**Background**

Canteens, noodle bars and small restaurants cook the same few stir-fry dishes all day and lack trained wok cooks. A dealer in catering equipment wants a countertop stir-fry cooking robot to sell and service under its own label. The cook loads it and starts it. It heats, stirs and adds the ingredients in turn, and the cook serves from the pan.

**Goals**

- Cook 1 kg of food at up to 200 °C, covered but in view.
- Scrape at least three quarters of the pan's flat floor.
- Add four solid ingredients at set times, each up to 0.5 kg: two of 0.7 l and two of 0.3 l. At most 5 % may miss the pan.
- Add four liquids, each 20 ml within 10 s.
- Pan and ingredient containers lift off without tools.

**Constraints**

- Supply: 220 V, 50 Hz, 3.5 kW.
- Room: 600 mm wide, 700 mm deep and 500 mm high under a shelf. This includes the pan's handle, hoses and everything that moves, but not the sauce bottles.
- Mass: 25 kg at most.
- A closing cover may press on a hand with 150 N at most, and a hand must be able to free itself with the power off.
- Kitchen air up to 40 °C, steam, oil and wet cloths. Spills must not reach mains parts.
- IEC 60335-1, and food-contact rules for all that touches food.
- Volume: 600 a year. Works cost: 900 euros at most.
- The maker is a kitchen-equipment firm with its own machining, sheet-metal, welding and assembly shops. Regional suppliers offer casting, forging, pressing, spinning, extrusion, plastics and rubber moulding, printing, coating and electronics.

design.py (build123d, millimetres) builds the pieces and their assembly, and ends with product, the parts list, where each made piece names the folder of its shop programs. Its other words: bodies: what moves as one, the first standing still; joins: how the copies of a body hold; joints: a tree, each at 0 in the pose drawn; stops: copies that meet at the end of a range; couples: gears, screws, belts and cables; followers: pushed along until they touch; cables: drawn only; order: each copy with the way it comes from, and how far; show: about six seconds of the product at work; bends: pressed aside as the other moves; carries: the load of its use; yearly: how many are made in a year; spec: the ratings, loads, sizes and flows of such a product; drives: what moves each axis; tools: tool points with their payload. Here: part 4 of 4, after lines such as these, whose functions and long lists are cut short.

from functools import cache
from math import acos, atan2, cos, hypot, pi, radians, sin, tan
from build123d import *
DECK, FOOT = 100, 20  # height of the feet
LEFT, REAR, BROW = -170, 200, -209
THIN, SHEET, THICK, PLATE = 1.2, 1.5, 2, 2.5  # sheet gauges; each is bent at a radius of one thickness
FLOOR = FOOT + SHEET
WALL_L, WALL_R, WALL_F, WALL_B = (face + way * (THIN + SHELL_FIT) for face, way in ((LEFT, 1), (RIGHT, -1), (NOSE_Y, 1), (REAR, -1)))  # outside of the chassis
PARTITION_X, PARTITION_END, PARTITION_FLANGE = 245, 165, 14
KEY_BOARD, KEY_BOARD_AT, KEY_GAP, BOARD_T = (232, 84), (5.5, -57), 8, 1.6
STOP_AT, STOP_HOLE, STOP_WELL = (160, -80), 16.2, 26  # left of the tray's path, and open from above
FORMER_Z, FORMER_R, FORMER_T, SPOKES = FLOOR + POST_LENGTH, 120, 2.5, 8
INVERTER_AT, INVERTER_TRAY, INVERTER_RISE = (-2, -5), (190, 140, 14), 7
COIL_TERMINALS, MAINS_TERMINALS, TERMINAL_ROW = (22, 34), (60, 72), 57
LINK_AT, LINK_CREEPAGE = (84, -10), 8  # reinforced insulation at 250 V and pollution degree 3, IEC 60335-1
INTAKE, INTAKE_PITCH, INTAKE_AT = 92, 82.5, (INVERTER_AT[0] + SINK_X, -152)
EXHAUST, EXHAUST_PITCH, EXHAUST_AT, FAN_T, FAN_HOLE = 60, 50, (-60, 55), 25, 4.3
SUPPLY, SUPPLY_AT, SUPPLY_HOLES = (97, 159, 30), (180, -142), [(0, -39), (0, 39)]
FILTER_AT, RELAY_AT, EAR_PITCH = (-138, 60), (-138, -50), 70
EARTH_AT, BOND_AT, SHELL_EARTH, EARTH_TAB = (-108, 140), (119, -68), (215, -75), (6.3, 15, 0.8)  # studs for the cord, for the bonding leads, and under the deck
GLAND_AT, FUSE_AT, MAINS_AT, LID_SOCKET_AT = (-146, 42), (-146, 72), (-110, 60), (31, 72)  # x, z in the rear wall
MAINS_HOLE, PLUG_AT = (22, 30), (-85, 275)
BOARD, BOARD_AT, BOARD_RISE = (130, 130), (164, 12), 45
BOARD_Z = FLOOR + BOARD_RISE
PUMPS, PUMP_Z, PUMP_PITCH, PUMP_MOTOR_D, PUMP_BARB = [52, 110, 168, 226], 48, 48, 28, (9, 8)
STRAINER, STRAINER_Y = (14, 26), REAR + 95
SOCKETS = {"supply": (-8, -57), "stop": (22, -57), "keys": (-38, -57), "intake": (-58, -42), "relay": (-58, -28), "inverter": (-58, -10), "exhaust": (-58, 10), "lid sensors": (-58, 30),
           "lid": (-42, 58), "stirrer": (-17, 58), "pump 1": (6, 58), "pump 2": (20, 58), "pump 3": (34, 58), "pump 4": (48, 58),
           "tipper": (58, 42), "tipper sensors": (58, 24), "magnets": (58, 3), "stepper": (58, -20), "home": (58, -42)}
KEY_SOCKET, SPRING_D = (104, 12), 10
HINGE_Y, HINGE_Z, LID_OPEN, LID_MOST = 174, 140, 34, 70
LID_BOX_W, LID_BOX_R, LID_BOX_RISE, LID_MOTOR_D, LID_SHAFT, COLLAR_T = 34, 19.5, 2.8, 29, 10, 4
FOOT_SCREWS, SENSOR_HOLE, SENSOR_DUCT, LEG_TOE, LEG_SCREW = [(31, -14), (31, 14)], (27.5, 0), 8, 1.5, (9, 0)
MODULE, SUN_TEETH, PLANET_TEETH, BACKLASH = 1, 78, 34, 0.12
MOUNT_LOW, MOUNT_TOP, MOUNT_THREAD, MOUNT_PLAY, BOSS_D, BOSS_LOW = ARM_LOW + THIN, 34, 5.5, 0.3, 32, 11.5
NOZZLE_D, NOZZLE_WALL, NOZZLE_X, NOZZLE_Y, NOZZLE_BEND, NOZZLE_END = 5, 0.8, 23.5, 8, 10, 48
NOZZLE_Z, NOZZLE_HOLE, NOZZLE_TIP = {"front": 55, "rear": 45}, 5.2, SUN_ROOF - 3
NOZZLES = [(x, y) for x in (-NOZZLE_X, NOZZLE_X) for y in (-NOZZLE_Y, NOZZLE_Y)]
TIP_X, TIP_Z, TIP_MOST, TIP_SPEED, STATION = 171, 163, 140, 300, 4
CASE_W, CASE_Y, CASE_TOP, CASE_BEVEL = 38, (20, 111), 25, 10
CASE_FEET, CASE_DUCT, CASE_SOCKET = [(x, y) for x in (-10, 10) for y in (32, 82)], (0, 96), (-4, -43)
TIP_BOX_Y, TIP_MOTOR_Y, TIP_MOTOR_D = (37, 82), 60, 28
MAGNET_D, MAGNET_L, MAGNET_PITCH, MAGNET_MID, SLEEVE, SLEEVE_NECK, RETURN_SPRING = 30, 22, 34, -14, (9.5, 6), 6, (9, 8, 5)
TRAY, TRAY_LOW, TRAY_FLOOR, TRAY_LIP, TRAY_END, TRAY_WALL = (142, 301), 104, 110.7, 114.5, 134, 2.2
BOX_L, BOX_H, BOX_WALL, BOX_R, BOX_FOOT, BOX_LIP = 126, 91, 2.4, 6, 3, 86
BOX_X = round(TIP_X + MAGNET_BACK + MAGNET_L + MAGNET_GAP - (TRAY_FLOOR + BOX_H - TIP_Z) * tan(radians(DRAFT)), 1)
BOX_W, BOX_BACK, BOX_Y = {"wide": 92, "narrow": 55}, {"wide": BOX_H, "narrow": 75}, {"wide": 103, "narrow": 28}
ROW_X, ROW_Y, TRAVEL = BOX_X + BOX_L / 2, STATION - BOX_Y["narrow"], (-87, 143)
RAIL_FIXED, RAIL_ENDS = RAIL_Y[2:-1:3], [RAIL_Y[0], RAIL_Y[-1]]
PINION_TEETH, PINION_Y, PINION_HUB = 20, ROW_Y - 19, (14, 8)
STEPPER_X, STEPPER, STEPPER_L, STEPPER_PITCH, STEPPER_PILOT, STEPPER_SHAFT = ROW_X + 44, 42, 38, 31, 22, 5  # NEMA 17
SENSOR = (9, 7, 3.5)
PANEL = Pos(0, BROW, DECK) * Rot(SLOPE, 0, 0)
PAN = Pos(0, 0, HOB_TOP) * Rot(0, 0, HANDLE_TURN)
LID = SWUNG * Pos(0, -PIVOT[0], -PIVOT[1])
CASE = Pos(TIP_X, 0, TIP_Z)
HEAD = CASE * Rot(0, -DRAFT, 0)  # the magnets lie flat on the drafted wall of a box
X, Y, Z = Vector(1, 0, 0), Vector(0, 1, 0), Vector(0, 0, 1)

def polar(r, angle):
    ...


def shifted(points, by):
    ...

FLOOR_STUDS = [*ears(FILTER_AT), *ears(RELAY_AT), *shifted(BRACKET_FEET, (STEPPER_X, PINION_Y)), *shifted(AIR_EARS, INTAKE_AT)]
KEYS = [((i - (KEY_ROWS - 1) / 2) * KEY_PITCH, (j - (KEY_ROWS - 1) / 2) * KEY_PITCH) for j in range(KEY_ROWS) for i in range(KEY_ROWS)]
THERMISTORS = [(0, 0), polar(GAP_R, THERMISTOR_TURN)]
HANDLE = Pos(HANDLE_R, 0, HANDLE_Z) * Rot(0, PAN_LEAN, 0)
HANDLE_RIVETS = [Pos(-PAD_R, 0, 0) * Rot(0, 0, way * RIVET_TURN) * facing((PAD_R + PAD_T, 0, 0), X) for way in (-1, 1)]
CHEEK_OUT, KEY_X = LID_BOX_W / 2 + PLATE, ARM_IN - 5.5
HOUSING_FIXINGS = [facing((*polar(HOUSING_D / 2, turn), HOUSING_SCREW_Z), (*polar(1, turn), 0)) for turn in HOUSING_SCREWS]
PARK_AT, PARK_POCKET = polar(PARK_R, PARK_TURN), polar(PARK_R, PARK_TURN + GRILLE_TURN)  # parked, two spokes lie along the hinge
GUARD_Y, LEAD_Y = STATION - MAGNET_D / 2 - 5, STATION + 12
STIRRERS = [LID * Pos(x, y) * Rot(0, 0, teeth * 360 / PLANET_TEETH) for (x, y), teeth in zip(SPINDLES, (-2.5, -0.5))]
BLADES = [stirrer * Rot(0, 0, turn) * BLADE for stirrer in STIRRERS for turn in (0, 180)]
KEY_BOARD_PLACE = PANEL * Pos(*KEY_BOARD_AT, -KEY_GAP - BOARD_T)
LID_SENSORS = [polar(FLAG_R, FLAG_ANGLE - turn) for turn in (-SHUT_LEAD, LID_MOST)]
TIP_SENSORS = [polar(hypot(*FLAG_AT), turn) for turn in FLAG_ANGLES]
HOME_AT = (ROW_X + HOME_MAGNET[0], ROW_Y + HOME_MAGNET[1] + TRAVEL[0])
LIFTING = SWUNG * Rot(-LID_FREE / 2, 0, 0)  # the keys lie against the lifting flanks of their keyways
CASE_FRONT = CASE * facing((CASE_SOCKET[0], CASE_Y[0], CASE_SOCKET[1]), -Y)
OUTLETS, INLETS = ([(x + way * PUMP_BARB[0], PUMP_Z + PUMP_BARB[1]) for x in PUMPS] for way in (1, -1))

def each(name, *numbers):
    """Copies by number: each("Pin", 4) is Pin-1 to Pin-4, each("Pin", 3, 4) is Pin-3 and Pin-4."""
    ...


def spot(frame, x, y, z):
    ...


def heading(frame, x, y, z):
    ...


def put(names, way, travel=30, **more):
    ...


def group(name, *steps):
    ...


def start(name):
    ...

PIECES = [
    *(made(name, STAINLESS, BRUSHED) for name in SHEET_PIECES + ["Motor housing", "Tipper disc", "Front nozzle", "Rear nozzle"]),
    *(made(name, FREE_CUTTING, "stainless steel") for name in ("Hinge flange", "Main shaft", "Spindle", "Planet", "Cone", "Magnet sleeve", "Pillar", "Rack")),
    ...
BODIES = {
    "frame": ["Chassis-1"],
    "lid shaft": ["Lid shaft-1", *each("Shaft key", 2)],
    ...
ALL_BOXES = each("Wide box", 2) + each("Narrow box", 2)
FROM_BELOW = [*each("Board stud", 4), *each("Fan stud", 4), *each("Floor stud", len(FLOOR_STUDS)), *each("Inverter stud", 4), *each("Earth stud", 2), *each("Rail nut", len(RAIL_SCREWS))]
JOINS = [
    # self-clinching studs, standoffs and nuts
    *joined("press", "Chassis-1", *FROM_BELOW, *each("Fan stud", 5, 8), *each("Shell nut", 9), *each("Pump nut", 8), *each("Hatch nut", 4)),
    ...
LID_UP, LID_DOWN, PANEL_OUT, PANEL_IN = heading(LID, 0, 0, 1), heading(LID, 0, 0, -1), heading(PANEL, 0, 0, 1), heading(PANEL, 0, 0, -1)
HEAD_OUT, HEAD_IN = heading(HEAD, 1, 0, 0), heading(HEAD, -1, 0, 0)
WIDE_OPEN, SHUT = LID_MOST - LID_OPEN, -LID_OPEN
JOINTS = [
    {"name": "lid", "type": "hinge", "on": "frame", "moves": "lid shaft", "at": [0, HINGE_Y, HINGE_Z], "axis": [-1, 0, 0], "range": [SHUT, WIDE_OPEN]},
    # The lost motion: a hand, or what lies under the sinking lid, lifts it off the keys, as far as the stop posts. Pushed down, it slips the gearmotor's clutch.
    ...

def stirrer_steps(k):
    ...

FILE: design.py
ORDER = [
    group("power stage", start("Inverter-1"), put(each("Resonant capacitor", 4) + ["Choke-1"], Z), put("Heat sink-1", Z), put(each("Sink screw", 2), -Z)),
    group("coil", start("Coil former-1"), put(each("Ferrite bar", 8), -Z), put(["Induction coil-1", *each("Thermistor", 2)], Z), put("Mica sheet-1", Z)),
    group("carriage", start("Carriage-1"), put(["Rack-1", *each("Pillar", 2)], Z), put(each("Rack screw", 3) + each("Pillar screw", 2) + ["Home magnet-1"], -Z)),
    group("left cheek", start("Hinge cheek-1"), put(each("Hinge nut", 2), Z), put("Hinge hood-1", X, 40), put("Hinge bush-1", -X)),
    group("right cheek", start("Hinge cheek-2"), put(each("Hinge nut", 3, 4), Z), put(["Hinge bush-2", *each("Lid sensor", 2)], X)),
    *(group(f"leg {k}", start(f"Hinge leg-{k}"), put(f"Leg nut-{k}", Z)) for k in (1, 2)),
    group("partition", start("Partition-1"), put(each("Partition nut", 3), Z, 10), put(each("Partition nut", 4, 6), -Z, 10)),
    group("right flange", start("Hinge flange-2"), put("Lid magnet-1", -X)),
    group("hinge", {"put": ["Lid gearmotor-1", "Lid shaft-1"]}, put("@left cheek", -X, 60), put("@right cheek", X, 40), put(each("Shaft key", 2), heading(LIFTING, 0, 0, 1)),
          put(each("Cheek screw", 4), -X), put(each("Cheek screw", 5, 8), X), put("Hinge collar-1", -Z, 70)),
    group("magnet head", start("Magnet plate-1"), put("Box sensor-1", Y, 3), put(each("Magnet spring", 2), HEAD_IN), put(each("Magnet sleeve", 2), HEAD_IN), put(each("Magnet cushion", 2), HEAD_OUT),
          put(each("Electromagnet", 2), HEAD_OUT), put(each("Magnet screw", 2), HEAD_IN)),
    group("lever", start("Tipper lever-1"), put("Tipper disc-1", Y), put("Flag magnet-1", Y), put("Flag screw-1", -Y), put("@magnet head", HEAD_OUT),
          put(each("Lever screw", 4), HEAD_IN)),
    group("tipper cover", start("Tipper cover-1"), put("Tipper strip-1", Z)),
    group("tipper", start("Tipper housing-1"), {"put": each("Tipper nut", 4), "path": [[0, 0, 4], [50, 0, 0]]}, put(["Tipper bush-1", "Magnet socket-1"], -Y),
          put("Socket nut-2", Y, 15), {"put": each("Tipper sensor", 2), "path": [[0, 5, 0], [50, 0, 0]]},
          {"put": ["Tipper gearmotor-1", "Tipper shaft-1"], "path": [[0, 15, 0], [50, 0, 0]]}, put(each("Tipper screw", 4), -X), put("@tipper cover", X), put(each("Tipper screw", 5, 6), X)),
    group("keys", start("Key board-1"), put(["Light guide-1", "Display-1", *each("Touch spring", len(KEYS))], PANEL_OUT)),
    group("top", start("Shell-1"), put("Pan stop-1", Z), put("Earth stud-3", Z), put("Earth washer-3", -Z, 12), put("Earth lug-3", -Z, 12), put("Earth nut-3", -Z, 12),
          put(each("Key standoff", 4), PANEL_OUT), put("Panel tape-1", PANEL_OUT), put("Front glass-1", PANEL_OUT),
          put("@keys", PANEL_IN, 12), put(each("Key board screw", 4), PANEL_IN, 10),
          put("Stop button-1", PANEL_OUT, 40), put("Stop nut-1", PANEL_IN), put(["Hob seal-1", "Slot lip-1"], Z), put(["Hob glass-1", "Slot seal-1"], Z),
          put("@hinge", Z, 70), put("@leg 1", -Z, 90), put("@leg 2", -Z, 90), put(each("Hinge screw", 2) + each("Stop screw", 2), -Z), put(each("Stop post", 2), Z),
          put("Hinge flange-1", -X), put("@right flange", X),
          put("@tipper", Z), put(each("Tipper foot screw", 4), -Z), put(["Hinge grommet-1", "Duct grommet-1"], -Z)),
    group("arm", start("Arm back-1"), put("Arm cheek-1", -X), put("Arm cheek-2", X), put("Arm belly-1", LID_DOWN, 60), put("Motor housing-1", heading(LID, 0, -1, 0), 40), put("Housing cap-1", LID_UP)),
    group("pane", start("Lid rim-1"), put("Lid pane-1", LID_UP), put("Lid seal-1", LID_DOWN)),
    group("main shaft", start("Main shaft-1"), put(["Bearing inner ring-1", "Bearing outer ring-1"], LID_DOWN), put(["Bearing inner ring-2", "Bearing outer ring-2"], LID_UP, 40)),
    group("mount", start("Motor mount-1"), put("@main shaft", LID_UP, 45)),
    group("cover", start("Carrier cover-1"), put(each("Upper bush", 2), LID_DOWN), put("Gear seal-2", LID_DOWN)),
    *(group(f"spindle {k}", start(f"Spindle-{k}"), put(f"Planet-{k}", LID_UP), put(f"Spindle clip-{k}", heading(place, -1, 0, 0), 10)) for k, place in enumerate(STIRRERS, 1)),
    group("carrier", start("Carrier-1"), put(["Park magnet-1", "Gear seal-1", *each("Lower bush", 2)], LID_UP), put("@spindle 1", LID_UP, 40), put("@spindle 2", LID_UP, 40),
          put(each("Spindle seal", 2), LID_DOWN)),
    *(group(f"blade {k}", start(f"Blade-{k}"), put(f"Blade tip-{k}", heading(place, 0, -1, 0))) for k, place in enumerate(BLADES, 1)),
    *(group(name, start(f"Box plate-{k}"), put(name, X)) for k, name in enumerate(ALL_BOXES, 1)),
    stirrer_steps(1), stirrer_steps(2),
    group("head", start("Sun hub-1"), put("Main seal-1", LID_DOWN), put("@carrier", LID_DOWN), put("@cover", LID_UP), put(each("Cover screw", 6), LID_UP),
          put("Pane gasket-1", LID_UP), put("@pane", LID_UP, 70), put("Pane gasket-2", LID_UP), put("Arm floor-1", LID_UP), put("Park sensor-1", LID_UP),
          put("@mount", LID_UP, 45), put(each("Hub screw", 4), LID_UP, 40), put("Carrier washer-1", LID_DOWN), put("Carrier screw-1", LID_DOWN),
          put(["Stirrer gearmotor-1", "Stirrer motor shaft-1"], LID_UP), put(each("Motor screw", 4), LID_UP, 40),
          put(each("Rear nozzle", 2), LID_UP, 60), put(each("Front nozzle", 2), LID_UP, 70), put(each("Hose clip", 9, 12), heading(LID, 0, 1, 0)),
          put("@stirrer 1", LID_DOWN), put("@stirrer 2", LID_DOWN), put(each("Cone", 2), LID_DOWN), put(each("Cone screw", 2), LID_DOWN),
          put("@arm", LID_UP, 120), *(put(f"Housing screw-{k}", heading(LID * place, 0, 0, 1), 10) for k, place in enumerate(HOUSING_FIXINGS, 1))),
    group("pan", start("Pan-1"), put("Pan handle-1", heading(PAN * HANDLE, 1, 0, 0)),
          *(put(f"Handle rivet-{k}", heading(PAN * HANDLE * place, 0, 0, -1), 15) for k, place in enumerate(HANDLE_RIVETS, 1))),
    start("Chassis-1"), put(FROM_BELOW, -Z, 40), put(each("Fan stud", 5, 8), Y, 40), put(each("Shell nut", 2), X), put(each("Shell nut", 3, 4), -X), put(each("Shell nut", 5, 6), Y),
    put(each("Shell nut", 7, 9) + each("Pump nut", 8), -Y), put(each("Foot", 4), -Z),
    put(each("Hatch nut", 4) + each("Foot nut", 4) + each("Earth washer", 2), Z), put(each("Earth lug", 2), Z), put("Earth tab-1", Z), put(each("Earth nut", 2), Z),
    put(["Cord gland-1", "Fuse holder-1", "Mains switch-1", "Lid socket-1"], Y, 60),
    put(["Gland nut-1", "Fuse nut-1", "Socket nut-1", "Exhaust fan-1"], -Y, 45), put(each("Fan nut", 5, 8), -Y, 15),
    put(["Intake fan-1", "Power supply-1", "Mains filter-1", "Heater relay-1", "Inverter tray-1", "Home sensor-1", "Stepper bracket-1", "Rail-1"], Z, 90),
    put("@power stage", Z, 90), put(each("Supply screw", 2), -Z),
    put(each("Fan nut", 4) + each("Inverter nut", 4) + each("Rail screw", len(RAIL_FIXED)), Z, 60), put("Air duct-1", Z, 70), put(each("Floor nut", len(FLOOR_STUDS)), Z, 60),
    put("Rail block-2", -Y, 200), put("Rail block-1", -Y, 150), put(each("Bumper sleeve", 2), Z), put(each("Rail bumper", 2), Z), put(each("Bumper screw", 2), Z),
    put(["Stepper-1", "Stepper shaft-1"], X, 30), put(each("Stepper screw", 4), -X, 10),
    {"put": ["@carriage"], "path": [[0, 0, 4], [-15, 0, 0], [0, 0, 60]]}, put(each("Carriage screw", 8), Z), put("Pinion-1", -X, 20), put("Pinion screw-1", Z),
    put("@partition", Z, 90), put(each("Partition screw", 3), -Z), put(each("Dosing pump", 4), Y, 60), put(each("Pump screw", 8), Y),
    put(each("Board standoff", 4), Z), put("Motion board-1", Z, 90), put(each("Board screw", 4), Z),
    put(each("Coil post", 4), Z), put(each("Post screw", 4), -Z), put("@coil", Z), put(each("Former screw", 4), Z),
    put("@top", Z, 120), put(each("Shell screw", 2), -X), put(each("Shell screw", 3, 4), X), put(each("Shell screw", 5, 6), -Y), put(each("Shell screw", 7, 9), Y),
    put(each("Shell screw", 10, 12), Z), put(each("Leg screw", 2), -Z),
    # the leads of the top are plugged in through the floor
    put("Hatch-1", -Z, 10), put(each("Hatch screw", 4), -Z),
    put("Tray plate-1", Z), put(each("Pillar screw", 3, 4), Z), put("Tray-1", Z),
    *(put(f"@{name}", Z, 100) for name in ALL_BOXES),
    put("Tipper seal-1", -Y), put("@lever", -Y, 40), put("Disc screw-1", HEAD_IN), put("Magnet plug-1", -Y),
    put("@pan", Z, 70), put("@head", Z, 80), put(each("Arm screw", 6), -X), put(each("Arm screw", 7, 12), X),
    put(["Lid plug-1", "Mains plug-1", *each("Hose clip", 8), *each("Strainer", 4)], Y),
]


def cable(d, finish, *corners):
    """A cable along corners, each rounded to three diameters where there is room. A corner is a point on the frame, or (body, point)."""
    corners = [c if isinstance(c[0], str) else ("frame", c) for c in corners]
    points = [Vector(*point) for _, point in corners]
    legs = [b - a for a, b in zip(points, points[1:])]
    through = [(corners[0][0], points[0], legs[0])]
    for k, (before, after) in enumerate(zip(legs, legs[1:]), 1):
        room = min(before.length * (0.9 if k == 1 else 0.49), after.length * (0.9 if k == len(legs) - 1 else 0.49))
        reach = min(max(3.2 * d * tan(radians(before.get_angle(after)) / 2), 2), room)
        through += [(corners[k][0], points[k] - before.normalized() * reach, before), (corners[k][0], points[k] + after.normalized() * reach, after)]
    through.append((corners[-1][0], points[-1], legs[-1]))
    return {"d": d, "finish": f"{finish} rubber", "through": [[body, [round(v, 1) for v in point], [round(v, 3) for v in way.normalized()]] for body, point, way in through]}


def socket(name, height, pin=0):
    """From a plug under the motion board straight down to the height at which its cable runs."""
    x, y = shifted([SOCKETS[name]], (BOARD_AT[0] + pin, BOARD_AT[1]))[0]
    return (x, y, BOARD_Z - 6), (x, y, height)


def drop(x, y, z, height):
    """From that height straight down to a terminal."""
    return (x, y, height), (x, y, z)


def on_lid(x, y, z):
    return "lid", spot(LID, x, y, z)


def on_head(x, y, z):
    return "tipper", spot(HEAD, x, y, z)


def over_hinge(lane):
    """Up behind the hood, round the hinge and into the arm."""
    return (lane, HINGE_Y + 29.5, 106), on_lid(lane, 196, -6), on_lid(lane, 150, 32)


def hose(k, lane, nozzle_x, kind):
    """Silicone hose 4 x 6, pushed 8 over the pump's barb and over the nozzle."""
    (x, z), y = OUTLETS[k], WALL_B + 56 + 7 * k
    return cable(6, "white", (x, WALL_B + 23, z), (x, y, z), (lane, y, z), (lane, REAR + 8, 80), *over_hinge(lane),
                 on_lid(nozzle_x, 140 - NOZZLE_Z[kind], NOZZLE_Z[kind]), on_lid(nozzle_x, NOZZLE_END - 8, NOZZLE_Z[kind]))


def suction(x, z):
    """Silicone hose 4 x 6 from a pump's inlet to its strainer, which lies on the bench until the cook drops it into a bottle; drawn short"""
    low = STRAINER[0] / 2
    return cable(6, "white", (x, WALL_B + 23, z), (x, WALL_B + 50, z), (x, WALL_B + 50, low), (x, STRAINER_Y - 1, low))


CORD_END = (GLAND_AT[0], WALL_B - 12, GLAND_AT[1])
SWITCH_BACK, TAB_TOP, TERMINAL_TOP, SUPPLY_TERMINALS = WALL_B - 24, FLOOR + 38, FLOOR + INVERTER_RISE + 10, (SUPPLY_AT[1] + 72, FLOOR + 16)
SUPPLY_EARTH, SUPPLY_OUT, SUPPLY_BACK = SUPPLY_AT[0] - 14, SUPPLY_AT[0] + 30, SUPPLY_AT[1] + SUPPLY[1] / 2
TERMINAL_Y, COIL_LOW, DUCT_Y, LUG_Z, POWER_TOP = INVERTER_AT[1] + TERMINAL_ROW, FORMER_Z + FORMER_T, CASE_DUCT[1], FLOOR + 1, FLOOR + INVERTER_RISE + BOARD_T
LANE_X, PAST_MOTOR = PARTITION_X - 9, TIP_MOTOR_D / 2 + 1.8  # leads run between the motion board and the partition, and beside the tipper's motor
# Rails
#     The cord's earth has a stud of its own; from a second stud, leads go to the supply and, by a tab at the hatch, to the shell. Glass and mica insulate the pan.
#   24 V, 6.5 A, from the supply, with its minus earthed (PELV): fans (0.4 A) and electromagnets (0.35 A) through switches on the motion board; they stay on at a stop.
#   24 V drives, through the stop button: a DRV8871 bridge each for the gearmotors of lid and tipper (0.85 A each, limited to 1.35) and stirrer (1.4 A, to 1.9)
#     and for the four pumps (0.25 A each), the A4988 for the stepper (1.2 A), and the heater relay's coil. The worms are the brakes.
#   5 V, 1 A, from the converter on the motion board: controller, three encoders, six Hall switches, the box sensor, the key board with its display,
#     and the near side of the inverter's optocouplers. The encoders count from the edges of the Hall switches, the lid's only while the keys lift it;
#     that one stops its motor at shut even if the lid hangs back. A push on the lid can slip the clutch unseen by the encoder, so before each closing
#     the motor lowers the lid off its open switch and lifts it back over that edge, and closes it only then. A lid or tipper that stalls on the way is driven back,
#     and the stirrer runs only while the magnet on the lid's flange shows it shut.
#   Both thermistors and their thermal fuses, in series, go to the inverter, which cuts back to 1 kW while the ring warms faster than 2 K/s, as it does under a dry pan.
#   Each of the others has the socket and the cable of its name below. Leads are threaded through their grommets before their contacts are latched in the plugs;
#     those of the top are tied under the deck, with their plugs hanging over the hatch.
#   Black and grey cables hold all the cores of their sockets, from two to seven, and are drawn as their jackets
CABLES = [
    cable(10, "black", (*PLUG_AT, 18), (GLAND_AT[0], PLUG_AT[1], 18), (GLAND_AT[0], WALL_B + 36, GLAND_AT[1]), CORD_END),
    cable(3.4, "brown", CORD_END, (CORD_END[0], 140, CORD_END[2]), (FUSE_AT[0], 140, FUSE_AT[1]), (FUSE_AT[0], WALL_B - 42, FUSE_AT[1])),
    cable(3.4, "brown", (FUSE_AT[0] + 6, WALL_B - 38, FUSE_AT[1]), (MAINS_AT[0] - 6, WALL_B - 38, 70), (MAINS_AT[0] - 6, SWITCH_BACK, 70)),
    cable(3.4, "blue", CORD_END, (CORD_END[0] + 4, 150, 46), (MAINS_AT[0] + 6, 150, 70), (MAINS_AT[0] + 6, SWITCH_BACK, 70)),
    cable(3.4, "green", CORD_END, (CORD_END[0] + 6, 165, 38), (-128, EARTH_AT[1], FLOOR + 3), (EARTH_AT[0] - 5, EARTH_AT[1], LUG_Z)),
    cable(2.4, "green", (BOND_AT[0], BOND_AT[1] - 5, LUG_Z), (BOND_AT[0], BOND_AT[1] - 22, LUG_Z + 2), (BOND_AT[0] + 4, BOND_AT[1] - 22, 60), *drop(SUPPLY_EARTH, *SUPPLY_TERMINALS, 60)),
    cable(2.4, "green", *drop(SUPPLY_EARTH + 2, *SUPPLY_TERMINALS, 56)[::-1], *drop(SUPPLY_OUT - 6, *SUPPLY_TERMINALS, 56)),
    cable(3.4, "green", (BOND_AT[0], BOND_AT[1] + EARTH_TAB[1] - 2, LUG_Z + 0.9), (BOND_AT[0], -32, LUG_Z + 4), (BOND_AT[0] - 2, -32, 52), (BOND_AT[0] - 2, -80, 56),
          (BOND_AT[0] + 20, SHELL_EARTH[1], 90), (SHELL_EARTH[0] - 20, SHELL_EARTH[1], DECK - 4), (SHELL_EARTH[0] - 5, SHELL_EARTH[1], DECK - THIN - 1)),
    *(wire for way, colour in ((-1, "brown"), (1, "blue")) for x in [FILTER_AT[0] + 9 * way] for wire in (
        cable(3.4, colour, (MAINS_AT[0] + 6 * way, SWITCH_BACK, 50), (MAINS_AT[0] + 6 * way, 135, 50), (x, 108, 76), *drop(x, FILTER_AT[1] + 18, TAB_TOP, 76)),
        cable(3.4, colour, *drop(x, FILTER_AT[1] - 18, TAB_TOP, 76)[::-1], *drop(x, RELAY_AT[1] + 18, TAB_TOP + 2, 76)),
        cable(3.4, colour, *drop(x, RELAY_AT[1] - 18, TAB_TOP + 2, 75)[::-1], (-104 - 2 * way, -60, 74), (-104 - 2 * way, 72 + 2 * way, 74), (30, 72 + 2 * way, 74),
              *drop(INVERTER_AT[0] + MAINS_TERMINALS[way > 0], TERMINAL_Y, TERMINAL_TOP, 74)),
        cable(2.4, colour, *drop(x, FILTER_AT[1] - 18, TAB_TOP, 68)[::-1], (-112, 46 + 3 * way, 68), (-100, 78 + 2 * way, 64), (84 + 2 * way, 78 + 2 * way, 64), (84 + 2 * way, SUPPLY_TERMINALS[0], 64),
              *drop(SUPPLY_AT[0] - 30 + 5 * way, *SUPPLY_TERMINALS, 66 + 2 * way)))),
    *(cable(5, "white", *drop(INVERTER_AT[0] + x, TERMINAL_Y, TERMINAL_TOP, 64)[::-1], *drop(*polar(r, turn), COIL_LOW, 68)) for x, r, turn in zip(COIL_TERMINALS, (48, 104), (22.5, 67.5))),
    *(cable(3, "white", (x, y, FORMER_Z), (x, y, 76), *drop(18 + 6 * k, -6, POWER_TOP, 76)) for k, (x, y) in enumerate(THERMISTORS, 1)),
    *(cable(2.4, colour, *socket("supply", 31, 2 * way), (SUPPLY_OUT + 5 * way, -44 + 2 * way, 31), (SUPPLY_OUT + 5 * way, SUPPLY_BACK, 31)) for way, colour in ((-1, "black"), (1, "red"))),
    *(cable(2.4, "red", *socket("stop", 42, 4 * way), (170, -54 + way, 42), (126 + 1.5 * way, -54 + way, 42), (126 + 1.5 * way, -235, 32), (STOP_AT[0] + 3 * way, -235, 27),
            spot(PANEL, STOP_AT[0] + 3 * way, STOP_AT[1] + 3, -28)) for way in (-1, 1)),
    cable(4, "grey", *socket("keys", 36), (112, -75, 36), (112, -190, 36), spot(KEY_BOARD_PLACE, *KEY_SOCKET, -32), spot(KEY_BOARD_PLACE, *KEY_SOCKET, -6)),
    cable(3, "black", *socket("intake", 31), (113, -48, 31), (106, -125, 31), (45, INTAKE_AT[1], FLOOR + 2), (INTAKE_AT[0] + INTAKE / 2, INTAKE_AT[1], FLOOR + 2)),
    cable(3, "black", *socket("relay", 40), (97, 0, 40), (97, 84, 44), (-107, 84, 50), (-107, RELAY_AT[1], 45), (RELAY_AT[0] + 17, RELAY_AT[1], 45)),
    cable(3, "grey", *socket("inverter", 48), *drop(*shifted([LINK_AT], INVERTER_AT)[0], TERMINAL_TOP, 50)),
    cable(3, "black", *socket("exhaust", 32), (114, 70, 32), (108, 112, 44), (-27, 140, 52), (EXHAUST_AT[0] + EXHAUST / 2 - 1, WALL_B - SHEET - FAN_T, 52)),
    cable(4.5, "black", *socket("lid", 38), (112, 120, 50), (40, 135, 56), (0, 135, 56), (0, HINGE_Y - LID_MOTOR_D / 2, 56)),
    *(cable(3, "grey", *socket("lid sensors", 42), (114, 72, 42), (108, 115, 70), (SENSOR_HOLE[0], 135, 76), (SENSOR_HOLE[0], HINGE_Y + way, 82), (SENSOR_HOLE[0], HINGE_Y + way, 109),
            (CHEEK_OUT + 2, HINGE_Y + 1.7 * y, HINGE_Z + 1.7 * z), (CHEEK_OUT + 2, HINGE_Y + 1.2 * y, HINGE_Z + 1.2 * z)) for way, (y, z) in zip((1.55, -1.55), LID_SENSORS)),
    cable(5, "black", *socket("stirrer", 38), (130, 124, 62), (LID_SOCKET_AT[0], 146, 70), (LID_SOCKET_AT[0], WALL_B - 12, LID_SOCKET_AT[1])),
    cable(5, "black", (LID_SOCKET_AT[0], WALL_B + 32, LID_SOCKET_AT[1]), (LID_SOCKET_AT[0], WALL_B + 54, LID_SOCKET_AT[1]), (13, WALL_B + 54, 104),
          *over_hinge(13), on_lid(8, 128, MOUNT_TOP - 4), on_lid(0, 108, MOUNT_TOP + 8), on_lid(0, 94, MOUNT_TOP + 10)),
    cable(3, "grey", on_lid(PARK_AT[0], PARK_AT[1] + 3.5, MOUNT_LOW + 2), on_lid(PARK_AT[0], 104, MOUNT_LOW + 4), on_lid(-8, 104, MOUNT_TOP + 4), on_lid(-8, 94, MOUNT_TOP + 4)),
    *(cable(3, "black", *socket(f"pump {k}", 26 + 4 * k), (x, 126, 26 + 4 * k), (x, 142, PUMP_Z), (x, WALL_B - 42, PUMP_Z)) for k, x in enumerate(PUMPS, 1)),
    cable(4.5, "black", *socket("tipper", 44), (LANE_X, 66, 44), (LANE_X, DUCT_Y - 2.1, 78), (TIP_X + 2.1, DUCT_Y - 2.1, 80), (TIP_X + 2.1, DUCT_Y - 2.1, 118),
          (TIP_X + 2.1, TIP_MOTOR_Y + TIP_MOTOR_D / 2, 118)),
    *(cable(3, "grey", *socket("tipper sensors", 38), (LANE_X, 50, 38), (LANE_X, DUCT_Y + way, 66), (TIP_X - 1.7, DUCT_Y + way, 72), (TIP_X - 1.7, DUCT_Y + way, 132 + 2 * way),
            (TIP_X - PAST_MOTOR, 76, 136 + 2 * way), (TIP_X - PAST_MOTOR, 33, 136 + 2 * way), (TIP_X - 12, 33, TIP_Z + z), (TIP_X + x, CASE_Y[0] + SHEET + SENSOR[2], TIP_Z + z))
      for way, (x, z) in zip((1.7, -1.7), TIP_SENSORS)),
    cable(3, "black", *socket("magnets", 32), (LANE_X, 30, 32), (LANE_X, DUCT_Y + 6, 56), (TIP_X + 1.7, DUCT_Y + 1.7, 66), (TIP_X + 1.7, DUCT_Y + 1.7, 130), (TIP_X + PAST_MOTOR, 78, 130),
          (TIP_X + PAST_MOTOR, 44, 124), spot(CASE, CASE_SOCKET[0], 42, CASE_SOCKET[1]), spot(CASE_FRONT, 0, 0, -12)),
    cable(3, "black", spot(CASE_FRONT, 0, 0, 32), spot(CASE_FRONT, 0, 0, 44), spot(CASE, -24, -24, -40), spot(CASE, -24, LEAD_Y, -32),
          on_head(0, LEAD_Y, -21), on_head(11, LEAD_Y, MAGNET_MID), on_head(25, LEAD_Y, MAGNET_MID)),
    *(cable(3, "black", on_head(25, LEAD_Y, MAGNET_MID), on_head(29, LEAD_Y, MAGNET_MID), on_head(29, LEAD_Y - 2, MAGNET_MID + way * 6)) for way in (-1, 1)),
    cable(3, "grey", on_head(25, LEAD_Y, MAGNET_MID), on_head(25, GUARD_Y + PLATE + SENSOR[2], MAGNET_MID)),
    cable(3.5, "black", *socket("stepper", 38), (LANE_X + 2, -22, 38), (LANE_X + 2, -200, 58), (STEPPER_X + 20, -200, 58), (STEPPER_X + 20, PINION_Y - 50, 58), (STEPPER_X + 20, PINION_Y - STEPPER / 2, 58)),
    cable(3, "grey", *socket("home", 44), (LANE_X - 2, -42, 44), (LANE_X - 2, -190, 48), (265, -190, 44), (HOME_AT[0], -190, FLOOR + 2), (HOME_AT[0], HOME_AT[1] - SENSOR[1] / 2, FLOOR + 2)),
    hose(0, 6.5, NOZZLE_X, "rear"), hose(1, 0, NOZZLE_X, "front"), hose(2, -6.5, -NOZZLE_X, "front"), hose(3, -13, -NOZZLE_X, "rear"),
    *(suction(x, z) for x, z in INLETS),
]

NEXT_BOX, POUR = BOX_Y["wide"] + BOX_Y["narrow"], TIP_MOST - 5
product = {
    "name": "Automatic stir-fry cooking robot",
    "yearly": 600,
    "pieces": {name: piece for one in PIECES for name, piece in one.items()},
    "bodies": BODIES,
    "joins": JOINS,
    "joints": JOINTS,
    "stops": [{"joint": "shuttle", "at": end, "between": [f"Rail block-{k}", f"Rail bumper-{k}"]} for k, end in enumerate(TRAVEL, 1)] +
             [{"joint": "lid", "at": SHUT, "between": ["Lid seal-1", "Pan-1"]}, {"joint": "lid", "at": WIDE_OPEN, "between": ["Arm cheek-1", "Stop post-1"]}] +
             [{"joint": "lid lift", "at": 0, "between": ["Hinge flange-1", "Shaft key-1"]}, {"joint": "lid lift", "at": WIDE_OPEN, "between": ["Arm cheek-1", "Stop post-1"]}],
    "bends": [["Slot seal-1", name] for name in each("Pillar", 2) + each("Pillar screw", 3, 4)],  # the pillars, with their upper screws inside them
    "couples": [*({"follows": name, "drive": "carrier", "ratio": SUN_TEETH / PLANET_TEETH, "between": [f"Planet-{k}", "Sun hub-1"]} for k, name in enumerate(("left stirrer", "right stirrer"), 1)),
                {"follows": "pinion", "drive": "shuttle", "ratio": 360 / (pi * MODULE * PINION_TEETH), "between": ["Pinion-1", "Rack-1"]}],
    # It is the magnets' pull that keeps a box on them, in either way of the swing
    "followers": [{"joint": "box.turn", "between": ["Box plate-3", "Electromagnet-2"], "toward": -1}],
    "drives": [{"joint": "lid", "by": ["Lid gearmotor-1", "Lid shaft-1"], "rated": 8, "peak": 12, "speed": 24, "brake": True},
               {"joint": "carrier", "by": ["Stirrer gearmotor-1", "Stirrer motor shaft-1"], "rated": 2.5, "peak": 3.4, "speed": 240},
               {"joint": "shuttle", "by": ["Stepper-1", "Stepper shaft-1"], "rated": 25, "peak": 34, "speed": 60},
               {"joint": "tipper", "by": ["Tipper gearmotor-1", "Tipper shaft-1"], "rated": 1.3, "peak": 2, "speed": TIP_SPEED, "brake": True}],
    "tools": [{"on": "Electromagnet-1", "at": [BOX_X + BOX_L / 2, STATION, TRAY_FLOOR + 35], "payload_kg": 0.5}],
    "carries": [{"on": ["Pan-1"], "newtons": 10}, {"on": ["Tray-1"], "newtons": 20}],
    "cables": CABLES,
    "order": ORDER,
    "show": [{"move": {"lid": WIDE_OPEN}, "seconds": 1}, {"move": {"tipper": POUR}, "seconds": 0.6}, {"move": {"tipper": 0}, "seconds": 1.1},
             {"move": {"lid": SHUT, "shuttle": NEXT_BOX}, "seconds": 1.3}, {"move": {"carrier": 720}, "seconds": 2.4, "steady": True},
             {"move": {"lid": 0, "shuttle": 0}, "seconds": 1}],
    "spec": {"grams": 19000, "volts": 220, "watts": 3500,
             "flows": [{"of": "cooking oil and sauce", "bar": 1, "in": spot(LID, x, NOZZLE_END - 1, NOZZLE_Z["rear" if y > 0 else "front"]), "out": spot(LID, x, y, NOZZLE_TIP + 1), "bore": 3}
                       for x, y in NOZZLES]},
}
